Hi, a firm that hires out kit for school days and birthday parties wants a small four-wheel robot car that plays soccer on tables and indoor floors, driven from their Android phones. We'd make about 100 a year. Children will ram them into each other all afternoon, so plan for this: 100 N on the middle of the edge that meets the ball, 40 N inward at that side's outer ends, 20 N on the middle of its upper edge, 30 N from a finger on the edge of the body, and 60 N from a hand pressed on top.

The ball is 40 to 70 mm across and up to 60 g. The car should push it at either end without turning round first, spin on the spot, and do at least 0.5 m/s. Their carry cases allow 210 mm long, 170 wide and 110 high, and under 700 g each. They already charge loose protected 18650 cells (18.5 by 69 mm), so run it at 7.4 V from those: 2 hours of play at an average of 7 W, with a cell change inside two minutes. A helper must be able to kill all power with one finger while it drives. Club tutors will load their own code over USB, without taking the car apart. A worn wheel or dead motor should be a ten-minute job at the hire counter with ordinary hand tools.

Parts and bought-in work should stay under 90 euros a car. We have a mill, a lathe, a laser cutter, filament printers and a soldering bench. Outside we can get sheet metal, moulding, castings, powder printing, turned parts and circuit boards.

**Design reasoning**

The ball is no load at 60 g. The knocks size the structure, and grip sizes the drive. I assume 600 g all up and a friction of 0.8 under rubber tyres: 0.6 × 9.81 × 0.8 = 4.7 N of push before the wheels slip.

**Four motors and a controller between the wheels**

Two driven wheels and a caster would save two motors, but only about half the weight would grip, so the push would halve. A steered axle can't spin on the spot. I drive all four wheels and steer by skidding.

The cost aim picks the motors: stock plastic gearmotors, 48:1, about 200 rpm, with the 64 by 25 wheels sold for them. Metal-geared motors with encoders cost several times as much. Without encoders, the two sides have to be trimmed in software to run straight. Slipping the tyres takes 4.7 × 0.032 / 4 = 0.038 N m a wheel. The motor is rated at 0.02 and stalls at about 0.055 behind its driver, so it can spin the wheels, but only in short bursts.

Laid flat, the front and rear motors reach 52 mm inward from their axles, so the wheelbase must exceed 104 mm. That fits the case length, but turning torque grows with wheelbase. Upright motors reach 84 mm above the floor, well under 110, and leave the space between the wheels free.

For code by USB I take an Arduino Uno, which clubs know; a controller of our own would need design work that 100 cars a year don't repay. The Uno's full-width part is 66 mm long and has to lie between the front and rear motor walls. I set those 73 apart, and with walls 23 long the axles come to 96. The corner of the Uno's rear tab gets a notch in one wall. The track is 122, so a turn on the spot takes about 0.8 × 1.47 N × 48/61 × 0.032 = 0.03 N m a wheel. That is over the rating but just over half of stall, for a second or so.

**Body**

The two cells lie side by side in a stock holder, low in a tunnel between two walls 43 apart, and come out through a hatch in the floor. On top they would be quicker to change, but they would raise the weight and sit where the driver needs air. The Uno stands on the tunnel's roof. A deck bridges it and carries the motor driver with its heat sink in the open.

At 100 a year, a mould of 4,000 euros would add 40 euros to each car in the first year. Folded sheet would need many bends and brackets to make a tunnel, four motor walls and seats for the boards, and would need insulating. So I print. The chassis is PETG on our filament printers, floor down, with supports under the tunnel's roof and the switch shelf. Floor and motor walls are 3 mm. The battery door is the same material. The deck and the two scoops are PA12 from powder: the deck because it sits near the heat sink, the scoops because rammings would split a layered print along its layers.

The inner motor screws run through gearbox and wall into threaded inserts in the deck's legs, so eight screws hold four motors and the deck.

**What meets the ball, and what meets the tyre**

Each end gets the same scoop. Its lip lies 14 to 16 mm above the floor and touches the ball about 15 mm up, below the centre of even the 40 mm one. A 70 mm ball is touched 34° below its centre, so it would climb at 1.47 g. Grip allows the car 0.8 g at most, so a ball that is pushed stays on the floor, though one struck at speed can hop. A blocked one climbs the lip above about 0.9 N. The lip is straight, so little holds the ball sideways in a turn: only the tips of the side walls catch a large one. A powered dribbler would, but it would cost another motor and driver at each end.

The wings in front of the tyres are the delicate place. They clear the tread by 3 mm and reach 30 mm beyond their last support. A plain 2 mm wall would be too limp, so each wing thickens from 2 mm at the top to 4 at its foot, except for 2.5 at axle height, where the tyre's room cuts into its back, and a buttress carries the knock to an ear on the chassis. At 40 N the bending stress is about 40 × 30 / (53 × 2.8² / 6) = 17 MPa, with 2.8 as a mean wall and the lip left out. I estimate 1.2 mm of give at axle height, which leaves 1.8 to the tyre there.

**Power, and a bridge that runs hot**

The driver is a stock L298N module. A modern MOSFET bridge wastes less, but at full duty would put 7.4 V on 3 to 6 V motors. The L298N drops about 1.8 V at running current and leaves 5.6. Each side's two motors share one bridge and draw about 1.5 A stalled, against its rating of 2 A; a sudden reversal would go over that. With everything stalled it drops about 3 V and burns about 3 × 3 = 9 W. The firmware therefore has to ramp reversals and cut the duty in a long push, with the chip's thermal cut-out behind it.

Current runs from the cells through a keyed plug, a 5 A fuse and a rocker switch to the driver. The switch faces up in the front bay, in a 20 mm gap between deck and scoop: a finger gets in, a ramming car doesn't. Its leads run in a channel under the Uno. Loose jumper wires would shake out in hire use, so a small link board plugs into the Uno and gives keyed sockets for the driver lead and the Bluetooth radio. At the driver, the lead's four signal wires still end in a plain plug on the module's pins, which can shake out too. The MOSFET bridge asked for below must take them in a keyed socket or screw clamps. The link board also feeds the Uno through a resettable fuse and a diode, which are not drawn. The front motors' leads are clipped under the deck.

**Order of assembly and service**

Inserts go in first, then the soldered harness, cell holder, radio, Uno and link board. The deck comes down with its driver already on it, and the link lead is plugged on from above. Motors go on from the sides, then switch and fuse, scoops, wheels, cells and door. Wheels pull off with the scoops in place. A motor then needs two screws, a nut and its two leads at the driver. Those share twin ferrules with the other motor on that side, so new ferrules have to be crimped.

**Against the brief**

The model that follows doesn't yet have the MOSFET bridge, the driver's cover, the motors' plugs, the thicker floor and the Uno's converter asked for below. All five hold up its release.

- Size: met, 187 × 153 × 97 mm as drawn. The cover asked for below has 13 mm of height left.
- Mass: not shown. Cells, wheels and gearmotors make 96 + 144 + 116 = 356 g, the other bought parts about 115 and the prints, some 170 cm³, about 180. That is about 650 g, not the 600 assumed, and adds under a tenth to the push and torques above. The changes asked for below have to fit in the 50 g left.
- Speed: not shown at the nominal 7.4 V, where 195 rpm on a 32 mm radius is 0.65 m/s free, and 0.52 at a fifth of stall torque. That load is a guess, so the car has to be timed. Missed on nearly empty cells: at 6.4 V the same load leaves about 0.4. The L298N must give way to a MOSFET bridge with a thermal cut-out, which carries the higher stall current and drops at most 0.4 V at running current: 6.4 − 0.4 leaves 6 V, and 0.65 × 6 / 5.6 − 0.13 = 0.57 m/s. The module has still to be chosen, and its seat and leads on the deck worked out. On fuller cells the firmware has to hold the motors to 6 V, and so does a motor library for the tutors' own code; code that goes round it wears the motors out sooner.
- Spin on the spot: met in bursts, over the motors' continuous rating. How long they bear it has to be measured, and the firmware must stop a spin before that.
- Ball at either end: met for 40 to 70 mm, with little sideways hold.
- Run time: met with 2.6 Ah cells. 7.4 V × 2.6 Ah / 7 W = 2.7 h. Missed for the Uno's supply: at 6.4 V its diode leaves 6.1, under the 7 it needs. The link board must get a step-up converter, still to be chosen.
- 100 N on the lip: met on paper. It acts 3 mm below the chassis floor, and the two screws 9.5 mm above that edge hold the tilt with 16 N each. The lip's root, 50 wide and 2 thick, sees 100 / 100 + 300 / 33 = 10 MPa, against 48 for PA12.
- 40 N on a wing: to be tested, for the gap to the tyre.
- 20 N on the top edge: met on paper. 20 × 30.5 N mm on a flat 46 wide and 2 thick gives 20 MPa.
- 30 N on the body's edge: to be tested. The side tabs see 30 × 8.2 / 12 = 20 MPa at their root, but the floor behind them is recessed to 1.8 mm. If the recess carries it alone, 30 wide, it sees 30 × 27 / 16.2 = 50 MPa at the wall, about where PETG breaks. The floor there must first be thickened from below to 3 mm, which gives 18.
- 60 N from a hand: met on paper for the deck, missed for the driver on it. Each side strip of the deck takes half. Where it is thinned under the driver's terminals, the moment is 30 × 71.4 / 8 − 15 × 4.2 = 205 N mm with clamped ends. A 3 mm plate would have 4.9 mm³ there and see about 40 MPa, and sintered PA12 breaks near 48. The 10 mm bar across the deck's middle would see about as much, 30 × 18 / 13 = 42 MPa, if the whole load lands on it. That is too near breaking under a child's hand, so the plate is 4 mm thick, with reliefs 1 mm deep: the strip sees 205 / 10 = 21 MPa and the bar 30 × 18 / 24 = 23. Should the legs turn on their screws, the strip beside the bar sees 15 × 33 / 17.6 = 28. But the hand meets the heat sink first, which stands open and gets hot in a long push. A vented cover must keep fingers off the driver and pass the hand's load to the deck, within the case's 110 mm. Its feet, vents and height have to be worked out with the new bridge, and how warm it gets has to be tested.
- Finger stop: to be tested. The switch cuts everything and a finger fits the gap, but hitting it while the car drives has to be tried.
- USB: to be tested with a plug angled upward, close past the deck's front edge; sideways, the motor wall and the switch are in its way. A straight one needs the front scoop off. An upward-angled cable therefore goes out with every car.
- Android control: the HC-05 radio is there for it; firmware and phone app are still to be tested with it.
- Cell change in two minutes: to be tested. The door has two screws.
- Repair in ten minutes: to be tested for a wheel, which pulls off by hand. Missed for a motor on the tools: it takes a ferrule crimper, and a spare with its leads already soldered on. Each motor's leads must get a keyed plug, so that the shared ferrules stay in the driver, and spares must be stocked with leads and plug fitted; room for the plugs has to be worked out, and the job timed.
- Cost: not costed. Stock motors, wheels and modules, and prints without tooling, serve it. All parts, the PA12 prints and the changes above have to be priced against the 90 euros before release.

design.py (build123d, millimetres) builds the pieces and their assembly, and ends with product, the parts list, where each made piece names the folder of its shop programs. Its other words: bodies: what moves as one, the first standing still; joins: how the copies of a body hold; joints: a tree, each at 0 in the pose drawn; holds_by: the pair that keeps a setting, or hand, or load; couples: gears, screws, belts and cables; rolls: how it runs on the floor; cables: drawn only; order: each copy with the way it comes from, and how far; show: about six seconds of the product at work; along: threaded on before the wire is fixed; yearly: how many are made in a year; spec: the ratings, loads, sizes and flows of such a product; drives: what moves each axis; tools: tool points with their payload; unit: two parts of one bought reducer or screw. Part 1 of 3:

FILE: design.py
"""Four-wheel soccer robot: a printed chassis, four upright gearmotors, an Uno with a link board, an L298N module and a scoop at each end."""

import math

from build123d import *


# ---- Axes ----
AXLE_X = 48  # half the wheelbase
WHEEL_Y = 61  # half the track
WHEEL_R = 32
AXLE_Z = WHEEL_R
CORNERS = {"front right": (1, -1), "front left": (1, 1), "rear right": (-1, -1), "rear left": (-1, 1)}

# ---- Fasteners ----
M3_CLEAR, M3_COARSE = 3.4, 3.6  # ISO 273 medium and coarse
SPARE_HOLE = 3.2
INSERT_D = 4  # seat of an M3 heat-set insert
INSERT_LONG, INSERT_SHORT = 4, 3
BOSS_D = 8
NUT_FLATS, NUT_T = 5.5, 2.4  # ISO 4032 M3
WASHER_T = 0.5  # ISO 7089 M3
LEAD_IN = 0.4

# ---- TT gearmotor: the origin is on the axle, which lies along y; the motor stands along z ----
CASE_W, CASE_T, CASE_WALL, CASE_EDGE_R = 22.5, 18.8, 1, 0.4
CASE_LOW, CASE_TOP, CASE_LID = 11, 25.7, 0.8
MOUNT_PITCH, MOUNT_Z = 17.5, 20.5
RING_D, RING_H = 9, 0.8
PEG_D, PEG_H, PEG_Z = 4, 1.8, 11
LUG_W, LUG_T, LUG_Z = 5.4, 3, -14.3
SHAFT_D, SHAFT_FLATS, SHAFT_OUT = 5.4, 3.7, 9
NECK_R, NECK_FLATS, NECK_TOP = 11, 17.4, 36.3
CAN_R, CAN_FLATS, CAN_TOP, CAN_WALL = 10, 15.6, 44.4, 0.5
CAP_TOP, CAP_BOSS_R, CAP_BOSS_TOP, CAP_EDGE_R, CAP_NOTCH = 49, 5, 51, 1.2, (0.6, 2.4)
ROTOR_D, ROTOR_TOP = 2, 52.2
ARMATURE_R, ARMATURE_Z, ARMATURE_H = 6.2, 30.5, 8
COMMUTATOR_R = 1.75
TAG_X, TAG_Y, TAG_Z, TAG_R = 6.3, -8.6, 45.8, 1.3
NOISE_CAP = (8.6, 2.2, 2.6)
BUSH_PLAY = 0.06
MODULE, BACKLASH = 0.5, 0.16
MESHES = [(8, 24), (8, 20), (10, 24), (12, 32)]  # pinion and wheel of each stage, 48 to 1 in all
STAGE = [wheel / pinion for pinion, wheel in MESHES]
SPACING = [MODULE * (pinion + wheel) / 2 for pinion, wheel in MESHES]
PIN_D = 1.5
THIRD_X, SECOND_X = 3.5, -4.6  # the gear pins stand in a zigzag
THIRD_Z = math.sqrt(SPACING[3] ** 2 - THIRD_X**2)
SECOND_Z = THIRD_Z + math.sqrt(SPACING[2] ** 2 - (THIRD_X - SECOND_X) ** 2)
CROWN_Z = SECOND_Z + math.sqrt(SPACING[1] ** 2 - SECOND_X**2)
CROWN_AT, SECOND_AT, THIRD_AT, OUTPUT_AT = (0, CROWN_Z), (SECOND_X, SECOND_Z), (THIRD_X, THIRD_Z), (0, 0)
CROWN_Y, SECOND_Y, THIRD_Y = (-1.7, 2.7, 3.7), (-4.4, -1.6, 0.4), (-7.6, -4.1, -1.9)  # ends and step of each cluster
END_PLAY = 0.1
PINION_Z, PINION_H = 22, 2.8

# ---- TT wheel: the origin is in its middle, z points outward ----
TYRE_W, TREAD_DEPTH, TYRE_WALL, BEAD_W, BEAD_GRIP = 25, 1, 2.7, 2.7, 0.55
TREAD_ROWS, BLOCK_L, BLOCK_EDGE_R, SHOULDER_R = 24, 5, 1.2, 2
TREAD_BLOCKS = [(0.6, 2.8, 5.6, 0.1), (-0.6, 1.2, -5.6, -1.3), (7.8, 4.2, 13, 4.2), (-7.8, 0.2, -13, 0.2)]  # across and round, at both ends of a block
RIM_R, RIM_W, RIM_BORE_R, RIM_LIP_R = 26, 24.6, 24.2, 22.3
BAND_R = 27.3  # holds the beads apart
SPOKES, SPOKE_W, SPOKE_ROOT_W, SPOKE_T, WINDOW_R = 5, 7.5, 9.6, 2.8, 3.8
DISH_R, DISH_DEPTH, HUB_CAP_R, HUB_CAP_H, STUD_CIRCLE_R, STUD_D = 8.7, 2.2, 5, 1.6, 6.4, 1.5
BARREL_RINGS, BARREL_RING_R = (1, 2.4), 0.4  # behind the spokes
SKIRT_R, SKIRT_T, SKIRT_H = 10.2, 1.5, 7
HUB_R, HUB_DEPTH, HUB_PLAY, ROOT_R = 4.1, 7.5, 0.1, 0.6
RIB_R, RIB_GRIP, RIB_PITCH, RIB_RAMP = 0.3, 0.1, 2.2, 1.5  # crush ribs in the hub, 0.2 tight across the shaft
DRAFT = math.tan(math.radians(1))

# ---- Chassis ----
FLOOR_T = 3
FLOOR_TOP = AXLE_Z - CASE_LOW
FLOOR_LOW = FLOOR_TOP - FLOOR_T
WALL_IN, WALL_T, WALL_L, WALL_TOP = 21.5, 3, 23, 58
WALL_OUT = WALL_IN + WALL_T
WALL_X0, WALL_X1 = AXLE_X - WALL_L / 2, AXLE_X + WALL_L / 2
MOTOR_Y = WALL_OUT + CASE_T / 2
FLOOR_Y = WALL_OUT + CASE_T
SCREW_Z = AXLE_Z + MOUNT_Z
INNER_SCREW_X, OUTER_SCREW_X = AXLE_X - MOUNT_PITCH / 2, AXLE_X + MOUNT_PITCH / 2
LEDGE = 6  # under each gearbox
END_T, END_TOP = 4, 37
END_X = WALL_X1 + END_T
EAR_TOP = 46  # the end walls' corners rise and widen behind the scoops' buttresses
ROOF_LOW, ROOF_TOP, ROOF_X0, ROOF_X1 = 39.5, 42.5, -40, 42
TAB_X, TAB_W, TAB_Y = 9.5, 8, 51.5
RECESS_L, RECESS_W, RECESS_DEPTH = 30, 17, 1.2
POST_L, POST_W, POST_TOP = 8.3, 8.2, 61
RELIEF_X, RELIEF_TOP, RELIEF_DEPTH = -46.2, 41.8, 0.6  # in the left wall, round the holder's end
CHANNEL_Y, CHANNEL_W, CHANNEL_DEPTH, CHANNEL_END = 10, 7, 1.8, 35  # for the switch leads
DOOR_T, DOOR_PAD, DOOR_LAP, DOOR_SCREW_X = 2.4, 1, 2.5, 44
NOTCH_L, NOTCH_W = 6.5, 5  # in the hatch, for the holder's leads

# ---- Scoop, as the front one stands ----
SCOOP_T, SCOOP_LOW, SCOOP_TOP = 2, 14, 67.5
SCOOP_TIP_X, SCOOP_Y = 93.7, 76.3
POCKET_X, POCKET_Y, MOUTH_Y = END_X + SCOOP_T, 25, 37
WING_X = 84
WING_LEAN = 2  # a wing grows thicker by this from its top edge to its cove
TYRE_GAP = 3
BUTTRESS_Y, HEEL_X = WHEEL_Y - TYRE_W / 2 - TYRE_GAP, 78.5
POCKET_COVE, WING_COVE, MOUTH_R, HEEL_R, LIP_R = 10, 4, 7, 4, 1.5
SCOOP_HOLE_Z, SCOOP_SCREW_Y, SCOOP_PEG_Y, SCOOP_PEG_D, SPOT_FACE = 27.5, 15.3, 9.3, 3, 0.2
FIN_TOP_Y, FIN_Y, FIN_DROP = 29.5, 37.7, 3
GRIP_H = 0.3
GRIP_COLUMNS = [(49.5, 0, 54, 0), (55.5, 0.8, 60.5, -1.2), (61.5, -0.2, 66.5, 1.6)]  # y and rise at both ends of a block
GRIP_ROWS = [(-6.5, 1.6), (0, 5), (6.5, 1.6)]  # above the axle, height

# ---- Deck ----
DECK_X, DECK_T, DECK_TOP = 43.3, 4, 68.5
LEG_L, LEG_T, LEG_R, REAR_LEG_LOW = 7.6, 3, 2, 48.5
DECK_WINDOW = (12, 16, 26.6)  # middle, length, width
DECK_HOLES = (29.8, 12, 26.8)  # middle, spacing along, spacing across
DECK_OPENING = (-23, 34, 29.8)  # under the driver
DECK_BOSS_D = 7.2  # bulges 0.5 past the deck's edge, for wall round the insert
MOTOR_LEAD_D, CLIP_X, CLIP_Y, CLIP_L, CLIP_WALL = 1.2, 21, 17.5, 4, 1.4

# ---- Supply and radio ----
HOLDER_X, HOLDER_L, HOLDER_W, HOLDER_H, HOLDER_WALL = -5.5, 77, 41, 20, 1.5
HOLDER_SCREW_X, CELL_PITCH, EYELET_D = 26, 20, 2.5
CELL_D, CELL_L = 18.5, 69  # 18650 with its protection circuit
RIBBON_W, RIBBON_T = 10, 0.1
CELL_AXIS, CELL_PLUS = HOLDER_WALL + RIBBON_T + CELL_D / 2, 35.6
HOLDER_END, CONTACT_T = HOLDER_L / 2 - HOLDER_WALL, 0.4
SWITCH_X, SWITCH_Y, SWITCH_Z = 52.7, 7, 48  # faces up in the front bay, guarded by deck and scoop
SWITCH_RIM, SWITCH_CUT, SWITCH_PANEL = (21, 15, 2), (19.4, 13), 1.6  # 21 x 15 snap-in rocker
SWITCH_DEPTH, SWITCH_TAB_L, SWITCH_TAB_PITCH, SWITCH_TILT = 12.5, 7.5, 7, 10
SHELF_T, SHELF_EDGE = 4, 1.6
RACK_Z, RACK_WALL, RACK_SLOT, RACK_PLAY = 30, 1.6, 3, 0.15  # seats of the fuse holder and the battery socket in the rear bay
FUSE_HOLDER, FUSE_PITCH, FUSE_Y = (16, 7, 12), 8, 11
XT_W, XT_T, XT_PITCH, XT_Y = 10.2, 5.2, 5, -5.5  # XT30U
XT_SOCKET_H, XT_PLUG_H, XT_MATED, XT_CUP = 10, 5, 6, 2.5
FUSE_X, XT_X = FUSE_HOLDER[1] / 2 - WALL_X1, XT_T / 2 + RACK_PLAY - WALL_X1
RADIO_AT, RADIO_L, RADIO_W = (-1.3, 33), 37.3, 15.5
TAPE_T = 1.2

# ---- Boards: a part is (kind, x, y, turn), a kind has its pins and their drill ----
BOARD_T, PITCH, BOARD_HOLE = 1.6, 2.54, 3.2
TAIL, HEADER_TAIL = 3.5, 3  # solder pins as sold, from the part's seat
TAIL_ROOM, TAIL_MARGIN = 2.5, 2  # under a bought module, and round each of its pins
TERMINAL_PITCH, TERMINAL_FRONT, TERMINAL_BACK, TERMINAL_H, TERMINAL_WIRE_Z = 5.08, 4, 3.6, 10, 3.6
HEADER_PIN, HEADER_GRIP = 0.64, 0.04
SINK_FINS = (2.6, 7.3)
SINK_PIN_D, SINK_PIN_DEPTH, SINK_PIN_KNURL = 1.5, 5.7, 0.08  # two solder pins stand in the heat sink's foot
PH_PITCH, PH_H, PH_BACK, PH_MOUTH, PH_MATED, PH_WIRE_Z = 2, 4.8, 1.35, 6.25, 8.25, 2.4  # JST PH, side entry, from its pins
STRIP_H, BAR_H, HOUSING_H, JUMPER_H = 8.5, 2.5, 14, 6
USB_LUGS, USB_LUG_HOLE = [(4.7, 6), (4.7, -6)], 2.3
PLUG_GRIP = 0.01  # a side, of plugs and fuse blades in their sockets


def row(count, pitch, y=0):
    return [((k - (count - 1) / 2) * pitch, y) for k in range(count)]


PINS = {
    "strip 10": (row(10, PITCH), 1),
    "strip 8": (row(8, PITCH), 1),
    "strip 6": (row(6, PITCH), 1),
    "header 2": (row(2, PITCH), 1),
    "header 4": (row(4, PITCH), 1),
    "header 2x3": ([(x, y) for x, _ in row(3, PITCH) for y in (-PITCH / 2, PITCH / 2)], 1),
    "header 6+2": (row(6, PITCH) + row(2, 5 * PITCH, PITCH), 1),
    "terminal 2": (row(2, TERMINAL_PITCH), 1.3),
    "terminal 3": (row(3, TERMINAL_PITCH), 1.3),
    "dip 28": (row(14, PITCH, -1.5 * PITCH) + row(14, PITCH, 1.5 * PITCH)[::-1], 0.8),
    "multiwatt 15": ([(x, 2 * PITCH * (k % 2)) for k, (x, _) in enumerate(row(15, PITCH / 2))], 1),
    "usb b": ([(0, 1.25), (0, -1.25), (2, -1.25), (2, 1.25)], 0.95),
    "jack": ([(0, 0), (6, 0), (3, 4.7)], 1.6),
    "sink": (row(2, 2 * SINK_FINS[1]), 1.8),
    "ph 4": (row(4, PH_PITCH), 0.75),
    "ph 6": (row(6, PH_PITCH), 0.75),
}

# Arduino Uno R3; the board's origin is under the robot's middle
UNO_FRONT, UNO_L, UNO_W, UNO_TAB = 30.5, 68.58, 53.34, 2.54
UNO_Z = ROOF_TOP + TAIL_ROOM
UNO_TOP = UNO_Z + BOARD_T
UNO_ROW = UNO_W / 2 - PITCH
UNO_REAR = UNO_FRONT - UNO_L + UNO_TAB
UNO_OUTLINE = [(UNO_FRONT, UNO_W / 2), (UNO_REAR, UNO_W / 2), (UNO_REAR, UNO_ROW), (UNO_REAR - UNO_TAB, UNO_ROW - UNO_TAB), (UNO_REAR - UNO_TAB, -11.2),
               (UNO_REAR, -13.7), (UNO_REAR, -25.2), (UNO_REAR + 1.5, -UNO_W / 2), (UNO_FRONT, -UNO_W / 2)]
UNO_PEGS = [(UNO_FRONT - 14, UNO_ROW), (UNO_FRONT - 15.2, -UNO_ROW)]
UNO_SCREWS = [(UNO_REAR, 19), (UNO_REAR, -8.9)]
UNO_PEG_D, UNO_SEAT_D = 2.9, 4.6
UNO_PLAY, UNO_LIFT, UNO_SLIDE = 0.5, 2, 1.6  # it slides back over its pegs into a notch, and drops on them
UNO_PARTS = {
    "J1": ("strip 10", UNO_FRONT - 30.23, -UNO_ROW, 0),
    "J2": ("strip 8", UNO_FRONT - 54.61, -UNO_ROW, 0),
    "J3": ("strip 8", UNO_FRONT - 36.83, UNO_ROW, 180),
    "J4": ("strip 6", UNO_FRONT - 57.15, UNO_ROW, 180),
    "J5": ("usb b", 21, -11.4, 0),
    "J6": ("jack", 18.8, 19, 0),
    "J7": ("header 2x3", -34.2, -1.2, 90),
    "J8": ("header 2x3", 12.3, -18.4, 180),
    "U1": ("dip 28", -16, 10.3, 0),
    "SW1": ("button", 24.3, -22.8, 0),
}
# Its surface parts, as x, y, length, width, height
UNO_CHIPS = [(10.4, -9, 5, 5, 1), (24.8, 8.9, 3.5, 6.5, 1.7), (7.6, 23.6, 4.3, 2.6, 2.2), (13.6, 8.6, 3, 3, 1), (-1.6, 19.2, 1.6, 2.9, 1.1),
             *[(11.3 + x, -3.8, 2, 1.2, 0.6) for x, _ in row(3, 3.1)]]
UNO_SMALL_PARTS = [*[(2.1, -10 + y, 2, 1.2, 0.7) for y, _ in row(5, 2.2)], (18.1, -4.6, 1.6, 0.8, 0.7), (17, -8.6, 1.6, 0.8, 0.7), (9.3, -15.1, 1.6, 0.8, 0.7),
                   (17.6, -21, 1.4, 2.6, 1), (19.2, 9.6, 1.6, 0.8, 0.7), (24, -1.6, 4.5, 3.2, 1), (-28, -12, 2, 1.2, 0.7), (-10.9, 3.7, 3.2, 1.3, 0.9)]
UNO_CANS, UNO_CRYSTAL = [(13.2, 16.2), (5.8, 16.2)], (11.6, 2.6)

# Link board: a narrow shield on the Uno's R3 strips, with the origin of the Uno
LINK_Z = UNO_TOP + STRIP_H + BAR_H
LINK_TOP = LINK_Z + BOARD_T
LINK_PARTS = {
    "J1": ("header 4", UNO_PARTS["J2"][1] + 2 * PITCH, -UNO_ROW, 0),  # pins 4 to 7
    "J2": ("header 4", UNO_PARTS["J3"][1] - 2 * PITCH, UNO_ROW, 180),  # 5V, GND, GND, VIN
    "J3": ("header 4", UNO_PARTS["J4"][1] + PITCH, UNO_ROW, 180),  # A0 to A3
    "J4": ("ph 6", -23.5, -3, -90),  # lead to the driver
    "J5": ("ph 4", -12, 6, 90),  # lead to the radio
}
LINK_X0, LINK_X1, LINK_Y, LINK_NECK_W, LINK_NECK_Y = -30, -5.5, 26.2, 11.6, -18
NECK_X0, NECK_X1 = LINK_PARTS["J1"][1] - LINK_NECK_W / 2, LINK_PARTS["J1"][1] + LINK_NECK_W / 2
LINK_OUTLINE = [(LINK_X1, LINK_Y), (LINK_X0, LINK_Y), (LINK_X0, LINK_NECK_Y + NECK_X0 - LINK_X0), (NECK_X0, LINK_NECK_Y), (NECK_X0, -LINK_Y),
                (NECK_X1, -LINK_Y), (NECK_X1, LINK_NECK_Y), (LINK_X1, LINK_NECK_Y + LINK_X1 - NECK_X1)]

# L298N module; the board's origin is its middle
DRIVER_X, DRIVER_W, DRIVER_HOLE_PITCH, DECK_BOSS_H = -20.7, 43, 36.75, 1.5
DRIVER_Z = DECK_TOP + DECK_BOSS_H
DRIVER_TOP = DRIVER_Z + BOARD_T
DRIVER_HOLES = [(sx * DRIVER_HOLE_PITCH / 2, sy * DRIVER_HOLE_PITCH / 2) for sx in (1, -1) for sy in (1, -1)]
SINK_FACE, SINK_BASE, SINK_FRONT, SINK_BACK, SINK_W, SINK_H, FIN_T = 13.4, 3, 7.4, 7.9, 24, 25, 1
CHIP_W, CHIP_TAB_T, CHIP_BACK, CHIP_HOLE_Z = 20, 1.6, 9.66, 18.5  # Multiwatt 15
DRIVER_PARTS = {
    "U1": ("multiwatt 15", SINK_FACE - CHIP_BACK, 0, -90),
    "J1": ("terminal 2", -6.3, 17.3, 180),
    "J2": ("terminal 2", -6.3, -17.3, 0),
    "J3": ("terminal 3", -17.5, 7.7, -90),
    "J4": ("header 6+2", -17.7, -7.7, -90),
    "J5": ("header 2", -11.8, 6.3, 90),
    "H5": ("sink", SINK_FACE + SINK_BASE / 2, 0, 90),
    "C1": ("can", -3.6, 6.9, -90),
    "C2": ("can", -10.2, -8.5, 0),
}
DIODES, DIODE = [(7.5 + x, sy * 16.8) for x, _ in row(4, 3.7) for sy in (1, -1)], (2.6, 4.3, 2.2)
REGULATOR_AT, REGULATOR = (-1.6, -4.3), (6.5, 6.1, 2.3)

UP = (Align.CENTER, Align.CENTER, Align.MIN)
CUT = Mode.SUBTRACT


def block(x0, x1, y0, y1, z0, z1, mode=Mode.ADD):
    """A box between its faces."""
    with Locations(((x0 + x1) / 2, (y0 + y1) / 2, (z0 + z1) / 2)):
        Box(abs(x1 - x0), abs(y1 - y0), abs(z1 - z0), mode=mode)


def rod_z(d, x, y, z0, z1, mode=Mode.ADD):
    with Locations((x, y, (z0 + z1) / 2)):
        Cylinder(d / 2, abs(z1 - z0), mode=mode)


def rod_y(d, x, z, y0, y1, mode=Mode.ADD):
    with Locations((x, (y0 + y1) / 2, z)):
        Cylinder(d / 2, abs(y1 - y0), rotation=(90, 0, 0), mode=mode)


def rod_x(d, y, z, x0, x1, mode=Mode.ADD):
    with Locations(((x0 + x1) / 2, y, z)):
        Cylinder(d / 2, abs(x1 - x0), rotation=(0, 90, 0), mode=mode)


def surface_parts(parts):
    """Plain bodies on a board's top face."""
    for x, y, length, width, height in parts:
        with Locations((x, y)):
            Box(length, width, height, align=UP)


def flatted(radius, flats, plane, turn=0):
    """A circle with two flats, on a plane."""
    with BuildSketch(plane) as section:
        Circle(radius)
        Rectangle(3 * radius, flats, rotation=turn, mode=Mode.INTERSECT)
    return section.sketch


def polar(radius, degrees):
    return (radius * math.cos(math.radians(degrees)), radius * math.sin(math.radians(degrees)))


def pins_of(part):
    """Where a part's pins pass through its board."""
    kind, x, y, turn = part
    c, s = polar(1, turn)
    return [(x + c * u - s * v, y + s * u + c * v) for u, v in PINS[kind][0]]


# ======== Printed pieces ========


def make_chassis():
    """Floor, battery tunnel, four motor walls, two end walls and the switch's shelf in one print."""
    with BuildPart() as chassis:
        with BuildSketch(Plane.XY.offset(FLOOR_LOW)) as floor:
            Rectangle(2 * END_X, 2 * (WALL_OUT + LEDGE))
            Rectangle(2 * WALL_X0, 2 * FLOOR_Y)
            with GridLocations(2 * TAB_X, 0, 2, 1):
                Rectangle(TAB_W, 2 * TAB_Y)
            fillet([v for v in floor.vertices() if abs(abs(v.Y) - FLOOR_Y) < 0.01 and abs(v.X) < 2 * TAB_X], 1.5)
            with GridLocations(2 * TAB_X, FLOOR_Y + TAB_Y, 2, 2):
                Circle(SPARE_HOLE / 2, mode=CUT)
        extrude(amount=FLOOR_T)

        # Side walls, rising into the motor walls
        with BuildSketch(Plane.XZ) as side:
            with Locations((0, (FLOOR_TOP + ROOF_TOP) / 2)):
                Rectangle(2 * WALL_X1, ROOF_TOP - FLOOR_TOP)
            with Locations((AXLE_X, (ROOF_TOP + WALL_TOP) / 2), (-AXLE_X, (ROOF_TOP + WALL_TOP) / 2)):
                Rectangle(WALL_L, WALL_TOP - ROOF_TOP)
        extrude(amount=WALL_OUT, both=True)
        block(-END_X, END_X, -WALL_IN, WALL_IN, FLOOR_TOP, WALL_TOP, CUT)
        block(RELIEF_X, ROOF_X0, WALL_IN, WALL_IN + RELIEF_DEPTH, FLOOR_TOP, RELIEF_TOP, CUT)
        block(ROOF_X0, ROOF_X1, -WALL_IN, WALL_IN, ROOF_LOW, ROOF_TOP)
        corners = [e for e in chassis.edges().filter_by(Axis.Z) if abs(e.center().X + WALL_X0) < 0.01 and abs(abs(e.center().Y) - WALL_IN) < 0.01]
        chamfer(corners, LEAD_IN)  # room for the controller's rear screw
        # Notch in the rear left wall for the corner of the Arduino Uno R3's rear tab
        block(UNO_REAR - UNO_TAB - UNO_PLAY, -WALL_X0, WALL_IN, WALL_OUT, UNO_Z - UNO_PLAY, UNO_TOP + UNO_LIFT + UNO_PLAY, CUT)
        block(-WALL_X1, POST_L - WALL_X1, -WALL_IN, POST_W - WALL_IN, FLOOR_TOP, POST_TOP)
        rod_z(3, 3.5 - WALL_X1, POST_W / 2 - WALL_IN, POST_TOP - 4.5, POST_TOP, CUT)  # blind hole in the post

        # End walls. Two pegs and two screws fill each scoop's four holes
        for sx in (1, -1):
            block(sx * WALL_X1, sx * END_X, -WALL_OUT, WALL_OUT, FLOOR_TOP, END_TOP)
            for sy in (1, -1):
                block(sx * WALL_X1, sx * END_X, sy * WALL_IN, sy * (WALL_OUT + LEDGE), FLOOR_TOP, EAR_TOP)
                rod_x(SCOOP_PEG_D, sy * SCOOP_PEG_Y, SCOOP_HOLE_Z, sx * END_X, sx * (POCKET_X - 0.2))
                rod_x(INSERT_D, sy * SCOOP_SCREW_Y, SCOOP_HOLE_Z, sx * (WALL_X1 - 1), sx * END_X, CUT)
        chamfer([e for e in chassis.edges().filter_by(GeomType.CIRCLE) if abs(e.arc_center.X) > POCKET_X - 0.3], LEAD_IN)

        # TT gearmotor faces: pilot for the shaft's ring, two screws, and on the right the peg
        for sx, sy in CORNERS.values():
            rod_y(RING_D + 0.5, sx * AXLE_X, AXLE_Z, sy * WALL_IN, sy * WALL_OUT, CUT)
            for x in (INNER_SCREW_X, OUTER_SCREW_X):
                rod_y(M3_CLEAR, sx * x, SCREW_Z, sy * (WALL_IN - 5), sy * WALL_OUT, CUT)
            if sy < 0:
                rod_y(PEG_D + 0.5, sx * AXLE_X, AXLE_Z + PEG_Z, -WALL_OUT, PEG_H + 0.2 - WALL_OUT, CUT)
        chamfer([e for e in chassis.edges().filter_by(GeomType.CIRCLE) if e.radius > RING_D / 2 and abs(e.arc_center.Y) > WALL_OUT - 0.1], LEAD_IN)
        block(-WALL_X1, 3.4 - OUTER_SCREW_X, -WALL_IN, NUT_T + 0.3 - WALL_IN, SCREW_Z - NUT_FLATS / 2 - 0.15, SCREW_Z + NUT_FLATS / 2 + 0.15, CUT)  # nut slot in the post

        # Recesses in the floor's wings; the left one takes the radio
        block(-RECESS_L / 2, RECESS_L / 2, -WALL_OUT, -WALL_OUT - RECESS_W, FLOOR_TOP - RECESS_DEPTH, FLOOR_TOP, CUT)
        block(RADIO_AT[0] - RADIO_L / 2 - 0.5, RADIO_AT[0] + RADIO_L / 2 + 0.5, WALL_OUT, WALL_OUT + RECESS_W, FLOOR_TOP - RECESS_DEPTH, FLOOR_TOP, CUT)

        # Battery hatch with notches for the holder's leads, and seats for the door's and the holder's inserts
        hatch = HOLDER_L / 2 + 0.5
        block(HOLDER_X - hatch, HOLDER_X + hatch, -WALL_IN, WALL_IN, FLOOR_LOW, FLOOR_TOP, CUT)
        with Locations((HOLDER_X - hatch - NOTCH_L / 2, 0, FLOOR_LOW)), GridLocations(0, CELL_PITCH, 1, 2):
            Box(NOTCH_L, NOTCH_W, FLOOR_T, align=UP, mode=CUT)
        for sx in (1, -1):
            rod_z(BOSS_D, HOLDER_X + sx * DOOR_SCREW_X, 0, FLOOR_TOP, FLOOR_TOP + 2)
            rod_z(INSERT_D, HOLDER_X + sx * DOOR_SCREW_X, 0, FLOOR_LOW, FLOOR_TOP + 2, CUT)
            rod_z(INSERT_D, HOLDER_X + sx * HOLDER_SCREW_X, 0, ROOF_LOW, ROOF_TOP, CUT)

        # Arduino Uno hole pattern: screws in the rear holes, pegs in the front ones, where no head has room
        for x, y in UNO_SCREWS:
            rod_z(BOSS_D - 1, x, y, ROOF_TOP, UNO_Z)
            rod_z(INSERT_D, x, y, ROOF_LOW, UNO_Z, CUT)
        with Locations(*[(x, y, ROOF_TOP) for x, y in UNO_PEGS]):
            Cone(0.3, UNO_SEAT_D / 2, UNO_SEAT_D / 2, align=(Align.CENTER, Align.CENTER, Align.MAX))
            Cylinder(UNO_SEAT_D / 2, UNO_Z - ROOF_TOP, align=UP)
            Cylinder(UNO_PEG_D / 2, UNO_TOP - ROOF_TOP, align=UP)
        chamfer([e for e in chassis.edges().filter_by(GeomType.CIRCLE) if abs(e.arc_center.Z - UNO_TOP) < 0.01], LEAD_IN)
        for x, y in ((27.5, -22), (27.5, 2), (-13, -20), (-13, 19)):  # rests under the button, the sockets and the link board
            rod_z(3, x, y, ROOF_TOP, UNO_Z)

        # Channel for the switch leads, open from above and to the front bay
        block(ROOF_X0, ROOF_X1, CHANNEL_Y - CHANNEL_W / 2, CHANNEL_Y + CHANNEL_W / 2, ROOF_TOP - CHANNEL_DEPTH, ROOF_TOP, CUT)
        block(CHANNEL_END, ROOF_X1, CHANNEL_Y - CHANNEL_W / 2, CHANNEL_Y + CHANNEL_W / 2, ROOF_LOW, ROOF_TOP, CUT)

        # Front bay: a shelf with the cut-out of the 21 x 15 rocker switch, thinned where it snaps in
        shelf_y = SWITCH_Y - SWITCH_CUT[0] / 2 - SHELF_EDGE
        block(WALL_X1, END_X, shelf_y, WALL_OUT, END_TOP, SWITCH_Z)
        block(DECK_X + 0.5, END_X, shelf_y, WALL_OUT, SWITCH_Z - SHELF_T, SWITCH_Z)
        with Locations((SWITCH_X, SWITCH_Y, SWITCH_Z - SHELF_T)):
            Box(SWITCH_CUT[1], SWITCH_CUT[0], SHELF_T, align=UP, mode=CUT)
            Box(SWITCH_CUT[1], SWITCH_CUT[0] + 2 * SHELF_EDGE, SHELF_T - SWITCH_PANEL, align=UP, mode=CUT)

        # Rear bay: seats of the XT30 socket and the fuse holder, slotted so that the wired harness drops in
        rack_x = XT_X + XT_T / 2 + RACK_PLAY + RACK_WALL
        block(-WALL_X1, rack_x, POST_W - WALL_IN, FUSE_Y + FUSE_HOLDER[0] / 2, FLOOR_TOP, RACK_Z)
        block(-WALL_X1, rack_x, POST_W - WALL_IN, FUSE_Y - FUSE_HOLDER[0] / 2 - RACK_PLAY, RACK_Z, END_TOP)
        with Locations((XT_X, XT_Y, RACK_Z)):
            Box(XT_T + 2 * RACK_PLAY, XT_W + 2 * RACK_PLAY, END_TOP - RACK_Z, align=UP, mode=CUT)
        block(XT_X - RACK_SLOT / 2, XT_X + RACK_SLOT / 2, XT_Y - (XT_PITCH + RACK_SLOT) / 2, FUSE_Y, FLOOR_TOP, END_TOP, CUT)
        block(FUSE_X - RACK_SLOT / 2, FUSE_X + RACK_SLOT / 2, FUSE_Y - FUSE_PITCH / 2, FUSE_Y + (FUSE_PITCH + RACK_SLOT) / 2, FLOOR_TOP, END_TOP, CUT)
        block(XT_X, rack_x, XT_Y - (XT_PITCH + RACK_SLOT) / 2, XT_Y - (XT_PITCH - RACK_SLOT) / 2, FLOOR_TOP, END_TOP, CUT)
        for sy in (1, -1):  # room for the scoop screws' tips
            rod_x(INSERT_D, sy * SCOOP_SCREW_Y, SCOOP_HOLE_Z, -WALL_X1, 1 - WALL_X1, CUT)
    return chassis.part


def make_battery_door():
    """Closes the hatch and its notches from below; its pad enters the hatch and keeps the cells in"""
    with BuildPart() as door:
        with BuildSketch():
            RectangleRounded(2 * DOOR_SCREW_X + BOSS_D, 2 * (WALL_IN + DOOR_LAP), 3)
            with GridLocations(2 * DOOR_SCREW_X, 0, 2, 1):
                Circle(M3_CLEAR / 2, mode=CUT)
        extrude(amount=DOOR_T)
        with BuildSketch(Plane.XY.offset(DOOR_T)):
            RectangleRounded(HOLDER_L + 0.4, 2 * WALL_IN - 0.6, 1)
            RectangleRounded(HOLDER_L - 3.6, 2 * WALL_IN - 4.6, 1, mode=CUT)
            with GridLocations(36, 0, 2, 1):
                Rectangle(2, 2 * WALL_IN - 3)
        extrude(amount=DOOR_PAD)
        chamfer(door.faces().sort_by(Axis.Z)[-1].outer_wire().edges(), LEAD_IN)
    return door.part


def make_deck():
    """A bridge over the controller. The inner motor screws hold its four legs, which spring to the walls by the print's tolerance."""
    under = DECK_TOP - DECK_T
    with BuildPart() as deck:
        # Seen from the side: a plate on a long front leg and a short rear one
        with BuildSketch(Plane.XZ) as side:
            Polygon((DECK_X, DECK_TOP), (-DECK_X, DECK_TOP), (-DECK_X, REAR_LEG_LOW), (LEG_L - DECK_X, REAR_LEG_LOW), (LEG_L - DECK_X, under),
                    (DECK_X - LEG_L, under), (DECK_X - LEG_L, ROOF_TOP), (DECK_X, ROOF_TOP), align=None)
            fillet(side.vertices().filter_by(lambda v: abs(v.Y - under) < 0.01), LEG_R)
        extrude(amount=WALL_IN, both=True)
        # Seen from the front: an arch
        with BuildSketch(Plane.YZ):
            with Locations((0, under)):
                RectangleRounded(2 * (WALL_IN - LEG_T), under, LEG_R, align=(Align.CENTER, Align.MAX))
        extrude(amount=DECK_X, both=True, mode=CUT)
        toes = [e for e in deck.edges().filter_by(Axis.Y) if e.center().X > DECK_X - 0.1 and e.center().Z < SCREW_Z]  # lead in past the switch's shelf
        chamfer(toes + [e for e in deck.edges().filter_by(Axis.X) if abs(e.center().Y) > WALL_IN - 0.1 and e.center().Z < SCREW_Z], 0.8)
        with BuildSketch(Plane.XY.offset(DECK_TOP)):
            for x, length, width in (DECK_WINDOW, DECK_OPENING):
                with Locations((x, 0)):
                    RectangleRounded(length, width, 2.5)
            with Locations((DECK_HOLES[0], 0)), GridLocations(*DECK_HOLES[1:], 2, 2):
                Circle(SPARE_HOLE / 2)
        extrude(amount=-DECK_T, mode=CUT)
        for x, y in DRIVER_HOLES:
            rod_z(DECK_BOSS_D, DRIVER_X + x, y, under, DRIVER_Z)
            rod_z(INSERT_D, DRIVER_X + x, y, under, DRIVER_Z, CUT)
        # Reliefs for the pins of the driver's side terminals and heat sink
        for ref in ("J1", "H5"):
            xs, ys = zip(*pins_of(DRIVER_PARTS[ref]))
            reach = max(ys) + TAIL_MARGIN
            block(DRIVER_X + min(xs) - TAIL_MARGIN, DRIVER_X + max(xs) + TAIL_MARGIN, -reach, reach, DRIVER_Z - TAIL_ROOM, DECK_TOP, CUT)
        # Clips for the front motors' leads, which slip in from the sides
        slot, depth = MOTOR_LEAD_D / 2 + 0.05, 2 * MOTOR_LEAD_D + 0.4
        for sy in (1, -1):
            block(CLIP_X - CLIP_L / 2, CLIP_X + CLIP_L / 2, sy * (CLIP_Y - slot - CLIP_WALL), sy * (CLIP_Y + slot + CLIP_WALL), under - depth - CLIP_WALL, under)
            block(CLIP_X - CLIP_L, CLIP_X + CLIP_L, sy * (CLIP_Y - slot), sy * (CLIP_Y + slot), under - depth, under, CUT)
            block(CLIP_X - CLIP_L, CLIP_X + CLIP_L, sy * (CLIP_Y + slot + CLIP_WALL), sy * CLIP_Y, under - MOTOR_LEAD_D + 0.2, under, CUT)
        for sx in (1, -1):
            rod_y(INSERT_D, sx * INNER_SCREW_X, SCREW_Z, -WALL_IN, WALL_IN, CUT)
    return deck.part


def scoop_section(at, toward, cove, lean):
    """The scoop's wall, cove and heel, standing at a point of its top edge's inner side; toward points to the ball."""
    floor = SCOOP_LOW + SCOOP_T
    with BuildSketch(Plane((*at, 0), x_dir=(*toward, 0), z_dir=(toward[1], -toward[0], 0))) as section:
        with BuildLine():
            Polyline((-SCOOP_T, SCOOP_LOW + HEEL_R), (-SCOOP_T, SCOOP_TOP), (0, SCOOP_TOP), (lean, floor + cove))
            RadiusArc((lean, floor + cove), (lean + cove, floor), -cove)
            Polyline((lean + cove, floor), (lean + cove, SCOOP_LOW), (HEEL_R - SCOOP_T, SCOOP_LOW))
            RadiusArc((HEEL_R - SCOOP_T, SCOOP_LOW), (-SCOOP_T, SCOOP_LOW + HEEL_R), HEEL_R)
        make_face()
    return section.sketch


def make_scoop():
    """A pocket between two wings, blended into a lip. The lip's edge meets the ball below its centre and pushes it."""
    bend = math.degrees(math.atan2(WING_X - POCKET_X, MOUTH_Y - POCKET_Y))
    reach, side, wing_toe = math.tan(math.radians(bend / 2)), SCOOP_Y - SCOOP_T, WING_LEAN + WING_COVE
    ahead, slant, inward = Vector(1, 0), Vector(polar(1, -bend)), Vector(0, -1)
    pocket_centre = Vector(POCKET_X + POCKET_COVE, POCKET_Y - POCKET_COVE * reach)
    mouth_centre = Vector(WING_X - MOUTH_R, MOUTH_Y + MOUTH_R * reach)
    wing_centre = Vector(WING_X + wing_toe, side - wing_toe)
    pocket, wing = (POCKET_COVE, 0), (WING_COVE, WING_LEAN)
    stations = [(Vector(POCKET_X, 0), ahead, pocket), (pocket_centre - ahead * POCKET_COVE, ahead, pocket),
                (pocket_centre - slant * POCKET_COVE, slant, pocket), (mouth_centre + slant * MOUTH_R, slant, wing),
                (mouth_centre + ahead * MOUTH_R, ahead, wing), (wing_centre - ahead * wing_toe, ahead, wing),
                (wing_centre - inward * wing_toe, inward, wing)]
    sections = [scoop_section((p.X, p.Y), (n.X, n.Y), *foot) for p, n, foot in stations]
    toes = [p + n * sum(foot) for p, n, foot in stations]
    face_slope = WING_LEAN / (SCOOP_TOP - SCOOP_LOW - SCOOP_T - WING_COVE)
    with BuildPart() as scoop:
        extrude(sections[0], amount=pocket_centre.Y, dir=(0, 1, 0))
        revolve(sections[1], Axis(pocket_centre, (0, 0, -1)), bend)
        loft([sections[2], sections[3]], ruled=True)
        revolve(sections[3], Axis(mouth_centre, (0, 0, 1)), bend)
        extrude(sections[4], amount=wing_centre.Y - mouth_centre.Y, dir=(0, 1, 0))
        revolve(sections[5], Axis(wing_centre, (0, 0, -1)), 90)
        extrude(sections[6], amount=SCOOP_TIP_X - wing_centre.X, dir=(1, 0, 0))
        with BuildSketch(Plane.XY.offset(SCOOP_LOW)):
            with BuildLine():
                Polyline(toes[4], wing_centre, (SCOOP_TIP_X, wing_centre.Y), (SCOOP_TIP_X, 0), toes[0], pocket_centre, toes[3])
                RadiusArc(toes[3], toes[4], -(MOUTH_R + wing_toe))
            make_face()
        extrude(amount=SCOOP_T, dir=(0, 0, 1))

        # A buttress leads a knock on the wing into the chassis, and a heel under the tyre keeps the wing from twisting
        in_wall = [p - n * SCOOP_T / 4 for p, n, _ in stations]
        back = [(HEEL_X, BUTTRESS_Y), (END_X, WALL_OUT + LEDGE)]
        with BuildSketch(Plane.XY.offset(SCOOP_LOW)):
            with BuildLine():
                Polyline(*in_wall[2:5], (in_wall[4].X, BUTTRESS_Y), *back, (END_X, 0), *in_wall[:2])
                RadiusArc(in_wall[1], in_wall[2], POCKET_COVE + SCOOP_T / 4)
            make_face()
        extrude(amount=EAR_TOP - SCOOP_LOW, dir=(0, 0, 1))
        with BuildSketch(Plane.XY.offset(SCOOP_LOW)):  # a flat sole under pocket and buttress
            Polygon((END_X, 0), (wing_centre.X, 0), (wing_centre.X, BUTTRESS_Y), *back, align=None)
        extrude(amount=SCOOP_T, dir=(0, 0, 1))
        block(HEEL_X, WING_X + WING_LEAN, BUTTRESS_Y, wing_centre.Y, SCOOP_LOW, SCOOP_LOW + HEEL_R)
        block(HEEL_X, WING_X, BUTTRESS_Y, wing_centre.Y, SCOOP_LOW, AXLE_Z)

        wing_face = Plane((WING_X + face_slope * (SCOOP_TOP - AXLE_Z), 0, AXLE_Z), x_dir=(0, 1, 0), z_dir=(1, 0, face_slope))
        with BuildSketch(wing_face):
            for y0, rise0, y1, rise1 in GRIP_COLUMNS:
                for z, high in GRIP_ROWS:
                    Polygon((y0, z - high / 2 + rise0), (y1, z - high / 2 + rise1), (y1, z + high / 2 + rise1), (y0, z + high / 2 + rise0), align=None)
        extrude(amount=GRIP_H, both=True)
        rod_y(2 * (WHEEL_R + TYRE_GAP), AXLE_X, AXLE_Z, BUTTRESS_Y, SCOOP_Y, CUT)  # room for the tyre
        mirror(about=Plane.XZ)
        tip = [e for e in scoop.edges() if e.bounding_box().min.X > SCOOP_TIP_X - 0.01]
        fillet([e for e in tip if e.center().Z > SCOOP_LOW + SCOOP_T - 0.01 and abs(e.center().Y) < side + 0.01], LIP_R)
        with BuildSketch(Plane.YZ.offset(END_X)):  # the fin behind one side of the pocket
            root, low = POCKET_Y - SCOOP_T, SCOOP_LOW + HEEL_R
            Polygon((-root, low), (-root, SCOOP_TOP), (-FIN_TOP_Y, SCOOP_TOP), (-FIN_Y, SCOOP_TOP - FIN_DROP), (-FIN_Y, low), align=None)
        extrude(amount=SCOOP_T, dir=(1, 0, 0))
        for sy in (1, -1):
            rod_x(M3_COARSE, sy * SCOOP_PEG_Y, SCOOP_HOLE_Z, END_X, WING_X, CUT)
            rod_x(M3_COARSE, sy * SCOOP_SCREW_Y, SCOOP_HOLE_Z, END_X, WING_X, CUT)
            rod_x(6.2, sy * SCOOP_SCREW_Y, SCOOP_HOLE_Z, POCKET_X - SPOT_FACE, WING_X, CUT)
    return scoop.part


# ======== Wheel (bought) ========

SHAFT_END = MOTOR_Y + CASE_T / 2 + SHAFT_OUT - WHEEL_Y  # in the wheel's coordinates
HUB_END = SHAFT_END - HUB_DEPTH
SPOKE_BACK = RIM_W / 2 - SPOKE_T
HUB_BACK = SPOKE_BACK - 1.2


def rim_windows():
    with BuildSketch(Plane.XY.offset(SPOKE_BACK)) as windows:
        Circle(RIM_LIP_R)
        with PolarLocations(0, SPOKES, start_angle=-90):
            Polygon((0, -SPOKE_ROOT_W / 2), (RIM_LIP_R, -SPOKE_W / 2), (RIM_LIP_R, SPOKE_W / 2), (0, SPOKE_ROOT_W / 2), align=None, mode=CUT)
        fillet(windows.vertices().filter_by(lambda v: math.hypot(v.X, v.Y) < RIM_LIP_R / 2), WINDOW_R)
    return windows.sketch


def make_rim():
    """Five spokes; six crush ribs in the hub grip the TT gearmotor's flatted shaft, 5.4 by 3.7."""
    face, band, dish = RIM_W / 2, TYRE_W / 2 - BEAD_W, RIM_W / 2 - DISH_DEPTH
    hub_root = HUB_R + DRAFT * (HUB_BACK - HUB_END)
    with BuildPart() as rim:
        with BuildSketch(Plane.XZ) as section:
            Polygon((0, dish), (DISH_R - 0.9, dish), (DISH_R, face),
                    (RIM_LIP_R - 1.8, face), (RIM_LIP_R, face - 1.4), (RIM_BORE_R, face), (RIM_R, face), (RIM_R, band),
                    (BAND_R - DRAFT * band, band), (BAND_R, 0), (BAND_R - DRAFT * band, -band), (RIM_R, -band), (RIM_R, -face),
                    (RIM_BORE_R + DRAFT * (face + SPOKE_BACK), -face), (RIM_BORE_R, SPOKE_BACK), (SKIRT_R, SPOKE_BACK),
                    (SKIRT_R - DRAFT * SKIRT_H, SPOKE_BACK - SKIRT_H), (SKIRT_R - SKIRT_T + DRAFT * SKIRT_H, SPOKE_BACK - SKIRT_H), (SKIRT_R - SKIRT_T, HUB_BACK),
                    (hub_root, HUB_BACK), (HUB_R, HUB_END), (0, HUB_END), align=None)
            fillet(section.vertices().filter_by(lambda v: HUB_BACK - 0.01 < v.Y < SPOKE_BACK + 0.01), ROOT_R)
            with Locations(*[(RIM_BORE_R, SPOKE_BACK - depth) for depth in BARREL_RINGS]):
                Circle(BARREL_RING_R)
        revolve(axis=Axis.Z)
        extrude(rim_windows(), amount=SPOKE_T, dir=(0, 0, 1), mode=CUT)
        with Locations((0, 0, dish)):  # stepped hub cap and mock wheel studs
            Cylinder(HUB_CAP_R, HUB_CAP_H / 2, align=UP)
            Cylinder(HUB_CAP_R - 0.6, HUB_CAP_H, align=UP)
            with PolarLocations(STUD_CIRCLE_R, 4, start_angle=30):
                Cylinder(STUD_D / 2, HUB_CAP_H, align=UP)
        fillet([e for e in rim.edges().filter_by(GeomType.CIRCLE) if abs(e.arc_center.Z - dish - HUB_CAP_H) < 0.01], STUD_D / 3)
        extrude(flatted((SHAFT_D + HUB_PLAY) / 2, SHAFT_FLATS + HUB_PLAY, Plane.XY.offset(HUB_END), 90), amount=HUB_DEPTH, mode=CUT)
        chamfer(rim.faces().sort_by(Axis.Z)[0].inner_wires()[0].edges(), LEAD_IN)
        on_flat, on_round = SHAFT_FLATS / 2 - RIB_GRIP + RIB_R, SHAFT_D / 2 - RIB_GRIP + RIB_R
        with Locations((0, 0, HUB_END + LEAD_IN + RIB_RAMP)):
            with Locations(*[(sx * on_flat, y) for sx in (1, -1) for y, _ in row(2, RIB_PITCH)], (0, on_round), (0, -on_round)):
                Cylinder(RIB_R, HUB_DEPTH - LEAD_IN - RIB_RAMP, align=UP)
                Cone(RIB_R / 3, RIB_R, RIB_RAMP, align=(Align.CENTER, Align.CENTER, Align.MAX))
        with Locations((0, 0, SHAFT_END)):  # cored out beyond the shoulder that the shaft stops on
            Cone(1.7, 1.5, HUB_BACK + 0.4 - SHAFT_END, align=UP, mode=CUT)
    return rim.part


def make_tyre():
    """A hollow tyre with chevron blocks; its beads grip the rim on both sides of the band."""
    half, carcass, bead = TYRE_W / 2, WHEEL_R - TREAD_DEPTH, RIM_R - BEAD_GRIP
    with BuildPart() as blocks:
        with BuildSketch(Plane.YZ.offset(carcass - 4)):
            for z0, t0, z1, t1 in TREAD_BLOCKS:
                Polygon((t0 - BLOCK_L / 2, z0), (t0 + BLOCK_L / 2, z0), (t1 + BLOCK_L / 2, z1), (t1 - BLOCK_L / 2, z1), align=None)
        extrude(amount=6, dir=(1, 0, 0))
        with BuildSketch(Plane.XZ) as crown:
            with Locations((WHEEL_R, 0)):
                Rectangle(TREAD_DEPTH + SHOULDER_R, TYRE_W, align=(Align.MAX, Align.CENTER))
            fillet(crown.vertices().group_by(Axis.X)[-1], BLOCK_EDGE_R)
        revolve(axis=Axis.Z, mode=Mode.INTERSECT)
    with BuildPart() as tyre:
        with BuildSketch(Plane.XZ) as section:
            Polygon((bead, -half), (carcass, -half), (carcass, half), (bead, half),
                    (bead, half - BEAD_W), (carcass - TYRE_WALL, half - BEAD_W), (carcass - TYRE_WALL, BEAD_W - half), (bead, BEAD_W - half), align=None)
            fillet(section.vertices().group_by(Axis.X)[-1], SHOULDER_R)
        revolve(axis=Axis.Z)
        with PolarLocations(0, TREAD_ROWS):
            add(blocks.part)
    return tyre.part


# ======== Gearmotor (bought) ========


def teeth(count, at, tooth_toward, y):
    """Involute teeth about a pin at (x, z), in the plane at y, with one tooth at the given angle."""
    pitch = MODULE * count / 2
    base, root, tip = pitch * math.cos(math.radians(20)), pitch - 1.25 * MODULE, pitch + 0.9 * MODULE
    involute = lambda r: math.tan(math.acos(base / r)) - math.acos(base / r)
    half = lambda r: math.degrees((math.pi * MODULE - BACKLASH) / 4 / pitch + involute(pitch) - involute(max(r, base)))
    start = max(base, root + 0.1)
    with BuildSketch(Plane((at[0], y, at[1]), x_dir=(1, 0, 0), z_dir=(0, -1, 0))) as gear:
        with BuildLine():
            for k in range(count):
                mid, step = tooth_toward + 360 * k / count, 360 / count
                foot = half(start) * (0.8 if count < 12 else 1)
                ThreePointArc(*[polar(r, mid - half(r)) for r in (start, (start + tip) / 2, tip)])
                Line(polar(tip, mid - half(tip)), polar(tip, mid + half(tip)))
                ThreePointArc(*[polar(r, mid + half(r)) for r in (tip, (start + tip) / 2, start)])
                Polyline(polar(start, mid + half(start)), polar(root, mid + foot), polar(root, mid + step - foot), polar(start, mid + step - half(start)))
        make_face()
    return gear.sketch


def bearing(a, b):
    return math.degrees(math.atan2(b[1] - a[1], b[0] - a[0]))


def gear_case_half(side):
    """One half of the yellow case, with half of the motor's neck; side is the sign of y."""
    outer, inner = side * CASE_T / 2, side * (CASE_T / 2 - CASE_WALL)
    with BuildPart() as half:
        with BuildSketch(Plane.XZ) as outline:
            with Locations((0, (CASE_TOP - CASE_LOW) / 2)):
                Rectangle(CASE_W, CASE_TOP + CASE_LOW)
            fillet(outline.vertices().group_by(Axis.Y)[0], 5)
        extrude(amount=CASE_T / 2, both=True)
        fillet([e for face in half.faces().filter_by(Plane.XZ) for e in face.edges()], CASE_EDGE_R)
        extrude(flatted(NECK_R, NECK_FLATS, Plane.XY.offset(CASE_TOP)), amount=NECK_TOP - CASE_TOP)
        chamfer(half.faces().sort_by(Axis.Z)[-1].edges(), 0.3)
        extrude(flatted(CAN_R, CAN_FLATS, Plane.XY.offset(CASE_TOP)), amount=NECK_TOP - CASE_TOP, mode=CUT)
        with BuildSketch(Plane.XZ) as room:
            with Locations((0, (CASE_TOP - CASE_LID - CASE_LOW + CASE_WALL) / 2)):
                Rectangle(CASE_W - 2 * CASE_WALL, CASE_TOP - CASE_LID + CASE_LOW - CASE_WALL)
            fillet(room.vertices().group_by(Axis.Y)[0], 4)
            with Locations((0, MOUNT_Z)), GridLocations(MOUNT_PITCH, 0, 2, 1):
                Circle(2.1, mode=CUT)  # sleeves round the mounting holes
        extrude(amount=CASE_T / 2 - CASE_WALL, both=True, mode=CUT)
        rod_z(6.2, 0, 0, CASE_TOP - CASE_LID, CASE_TOP, CUT)
        block(-LUG_W / 2, LUG_W / 2, -LUG_T / 2, LUG_T / 2, LUG_Z, -CASE_LOW)
        rod_y(LUG_W, 0, LUG_Z, -LUG_T / 2, LUG_T / 2)
        split(bisect_by=Plane.XZ, keep=Keep.BOTTOM if side > 0 else Keep.TOP)
        rod_y(RING_D, 0, 0, outer, outer + side * RING_H)
        if side > 0:
            rod_y(PEG_D, 0, PEG_Z, outer, outer + PEG_H)
        for at, ends in ((CROWN_AT, CROWN_Y), (SECOND_AT, SECOND_Y), (THIRD_AT, THIRD_Y)):  # bosses for the gear pins
            if side < 0 or at != SECOND_AT:
                end = ends[side > 0 and -1] + side * END_PLAY
                rod_y(3, *at, end, inner)
                rod_y(PIN_D, *at, end, inner, CUT)
        rod_y(SHAFT_D + 0.1, 0, 0, 0, outer + side * RING_H, CUT)
        for x, z in ((MOUNT_PITCH / 2, MOUNT_Z), (-MOUNT_PITCH / 2, MOUNT_Z), (0, LUG_Z)):
            rod_y(3.1, x, z, 0, outer, CUT)
    return half.part


def make_gear_case():
    return gear_case_half(-1)


def make_gear_cover():
    return gear_case_half(1)

def make_gear_pins():
    inner, head = CASE_T / 2 - CASE_WALL, SECOND_Y[2] + END_PLAY
    with BuildPart() as pins:
        rod_y(PIN_D, *CROWN_AT, -inner, inner)
        rod_y(PIN_D, *THIRD_AT, -inner, inner)
        rod_y(PIN_D, *SECOND_AT, -inner, head)
        rod_y(2.6, *SECOND_AT, head, head + 0.5)
    return pins.part


def make_crown_gear():
    start, root, end = CROWN_Y
    count = MESHES[0][1]
    pitch = MODULE * count / 2
    with BuildPart() as tooth:
        with BuildSketch(Plane.YZ.offset(pitch - 0.3)):
            Polygon((-0.42, 0), (0.42, 0), (0.06, 1), (-0.06, 1), align=None)
        extrude(amount=0.65)
    with BuildPart() as gear:
        rod_y(2 * pitch + 0.8, *CROWN_AT, root, end)
        with Locations(Location((0, root, CROWN_Z), (90, 0, 0))), PolarLocations(0, count, start_angle=90 + 180 / count):
            add(tooth.part)
        extrude(teeth(MESHES[1][0], CROWN_AT, bearing(CROWN_AT, SECOND_AT), start), amount=root - start, dir=(0, 1, 0))
        rod_y(PIN_D + BUSH_PLAY, *CROWN_AT, start, end, CUT)
    return gear.part


def cluster_gear(at, ends, stage, before, after):
    """A wheel that the gear before drives, in one with the pinion that drives the next."""
    start, step, end = ends
    wheel, pinion = MESHES[stage][1], MESHES[stage + 1][0]
    with BuildPart() as gear:
        extrude(teeth(wheel, at, bearing(at, before) + 180 / wheel, step), amount=end - step, dir=(0, 1, 0))
        extrude(teeth(pinion, at, bearing(at, after), start), amount=step - start, dir=(0, 1, 0))
        rod_y(PIN_D + BUSH_PLAY, *at, start, end, CUT)
    return gear.part


def make_second_gear():
    return cluster_gear(SECOND_AT, SECOND_Y, 1, CROWN_AT, THIRD_AT)


def make_third_gear():
    return cluster_gear(THIRD_AT, THIRD_Y, 2, SECOND_AT, OUTPUT_AT)


def make_output_shaft():
    count, shoulder = MESHES[3][1], CASE_T / 2 - CASE_WALL - END_PLAY
    with BuildPart() as shaft:
        extrude(flatted(SHAFT_D / 2, SHAFT_FLATS, Plane.XZ, 90), amount=CASE_T / 2 + SHAFT_OUT, both=True)
        rod_y(SHAFT_D, 0, 0, -CASE_T / 2 - RING_H, CASE_T / 2 + RING_H)
        rod_y(7.4, 0, 0, -shoulder, shoulder)
        extrude(teeth(count, OUTPUT_AT, bearing(OUTPUT_AT, THIRD_AT) + 180 / count, THIRD_Y[0] + 0.2), amount=3, dir=(0, 1, 0))
    return shaft.part


def make_motor_pinion():
    with BuildPart() as pinion:
        with Locations(Location((0, 0, PINION_Z), (-90, 0, 0))):
            add(extrude(teeth(MESHES[0][0], (0, 0), 90, 0), amount=PINION_H, dir=(0, -1, 0), mode=Mode.PRIVATE))
        rod_z(ROTOR_D, 0, 0, PINION_Z, PINION_Z + PINION_H, CUT)
    return pinion.part


def make_motor_can():
    with BuildPart() as can:
        extrude(flatted(CAN_R, CAN_FLATS, Plane.XY.offset(CASE_TOP)), amount=CAN_TOP - CASE_TOP)
        extrude(flatted(CAN_R - CAN_WALL, CAN_FLATS - 2 * CAN_WALL, Plane.XY.offset(CASE_TOP + CAN_WALL)), amount=CAN_TOP - CASE_TOP, mode=CUT)
        rod_z(6.2, 0, 0, CASE_TOP - CASE_LID, CASE_TOP + 1.5)  # front bush
        rod_z(ROTOR_D + BUSH_PLAY, 0, 0, PINION_Z, CAN_TOP, CUT)
    return can.part


def make_motor_magnets():
    with BuildPart() as magnets:
        with BuildSketch(Plane.XY.offset(ARMATURE_Z - 2)):
            Circle(CAN_R - CAN_WALL)
            Circle(ARMATURE_R + 0.4, mode=CUT)
            Rectangle(2 * CAN_R, 11, mode=Mode.INTERSECT)
        extrude(amount=ARMATURE_H + 4)
    return magnets.part


def make_motor_cap():
    with BuildPart() as cap:
        extrude(flatted(CAN_R, CAN_FLATS, Plane.XY.offset(CAN_TOP)), amount=CAP_TOP - CAN_TOP)
        fillet(cap.faces().sort_by(Axis.Z)[-1].edges(), CAP_EDGE_R)
        with Locations((0, 0, CAN_TOP)), GridLocations(2 * CAN_R, 0, 2, 1):  # notches for the can's tabs
            Box(2 * CAP_NOTCH[0], CAP_NOTCH[1], CAP_TOP - CAN_TOP, align=UP, mode=CUT)
        rod_z(2 * CAP_BOSS_R, 0, 0, CAP_TOP, CAP_TOP + 0.7)
        extrude(flatted(CAP_BOSS_R - 0.4, 6.6, Plane.XY.offset(CAP_TOP)), amount=CAP_BOSS_TOP - CAP_TOP)
        extrude(flatted(CAN_R - 1.2, CAN_FLATS - 2.4, Plane.XY.offset(CAN_TOP)), amount=3, mode=CUT)
        rod_z(ROTOR_D + BUSH_PLAY, 0, 0, CAN_TOP, CAP_BOSS_TOP, CUT)
        for sx in (1, -1):  # slots for the tags
            block(sx * 4.6, sx * 4.9, -6, -CAN_FLATS, TAG_Z - 0.8, TAG_Z + 0.8, CUT)
    return cap.part


def make_motor_brush():
    """A leaf brush in one with its solder tag, about the tag's height."""
    leaf = COMMUTATOR_R + 0.02
    with BuildPart() as brush:
        with BuildSketch():
            Polygon((leaf, 1.5), (leaf, -5.6), (4.6, -5.6), (4.6, TAG_Y + 0.3), (NOISE_CAP[0] / 2, TAG_Y + 0.3), (NOISE_CAP[0] / 2, TAG_Y), (TAG_X, TAG_Y),
                    (TAG_X, TAG_Y + 0.3), (4.9, TAG_Y + 0.3), (4.9, -5.3), (leaf + 0.2, -5.3), (leaf + 0.2, 1.5), align=None)
        extrude(amount=0.8, both=True)
        rod_y(2 * TAG_R, TAG_X, 0, TAG_Y, TAG_Y + 0.3)
        rod_y(1.1, TAG_X, 0, TAG_Y, TAG_Y + 0.3, CUT)
    return brush.part


def make_motor_rotor():
    with BuildPart() as rotor:
        with BuildSketch(Plane.XY.offset(ARMATURE_Z)):  # three laminated poles
            Circle(ARMATURE_R)
            Circle(ARMATURE_R - 1, mode=CUT)
            with PolarLocations(ARMATURE_R, 3, start_angle=60):
                Rectangle(4, 2, mode=CUT)
            with PolarLocations(2.8, 3):
                Rectangle(5.6, 1.6)
            Circle(1.8)
        extrude(amount=ARMATURE_H)
        rod_z(ROTOR_D, 0, 0, PINION_Z, ROTOR_TOP)
        rod_z(3.2, 0, 0, CASE_TOP + 1.5 + END_PLAY, ARMATURE_Z)  # thrust sleeve
    return rotor.part
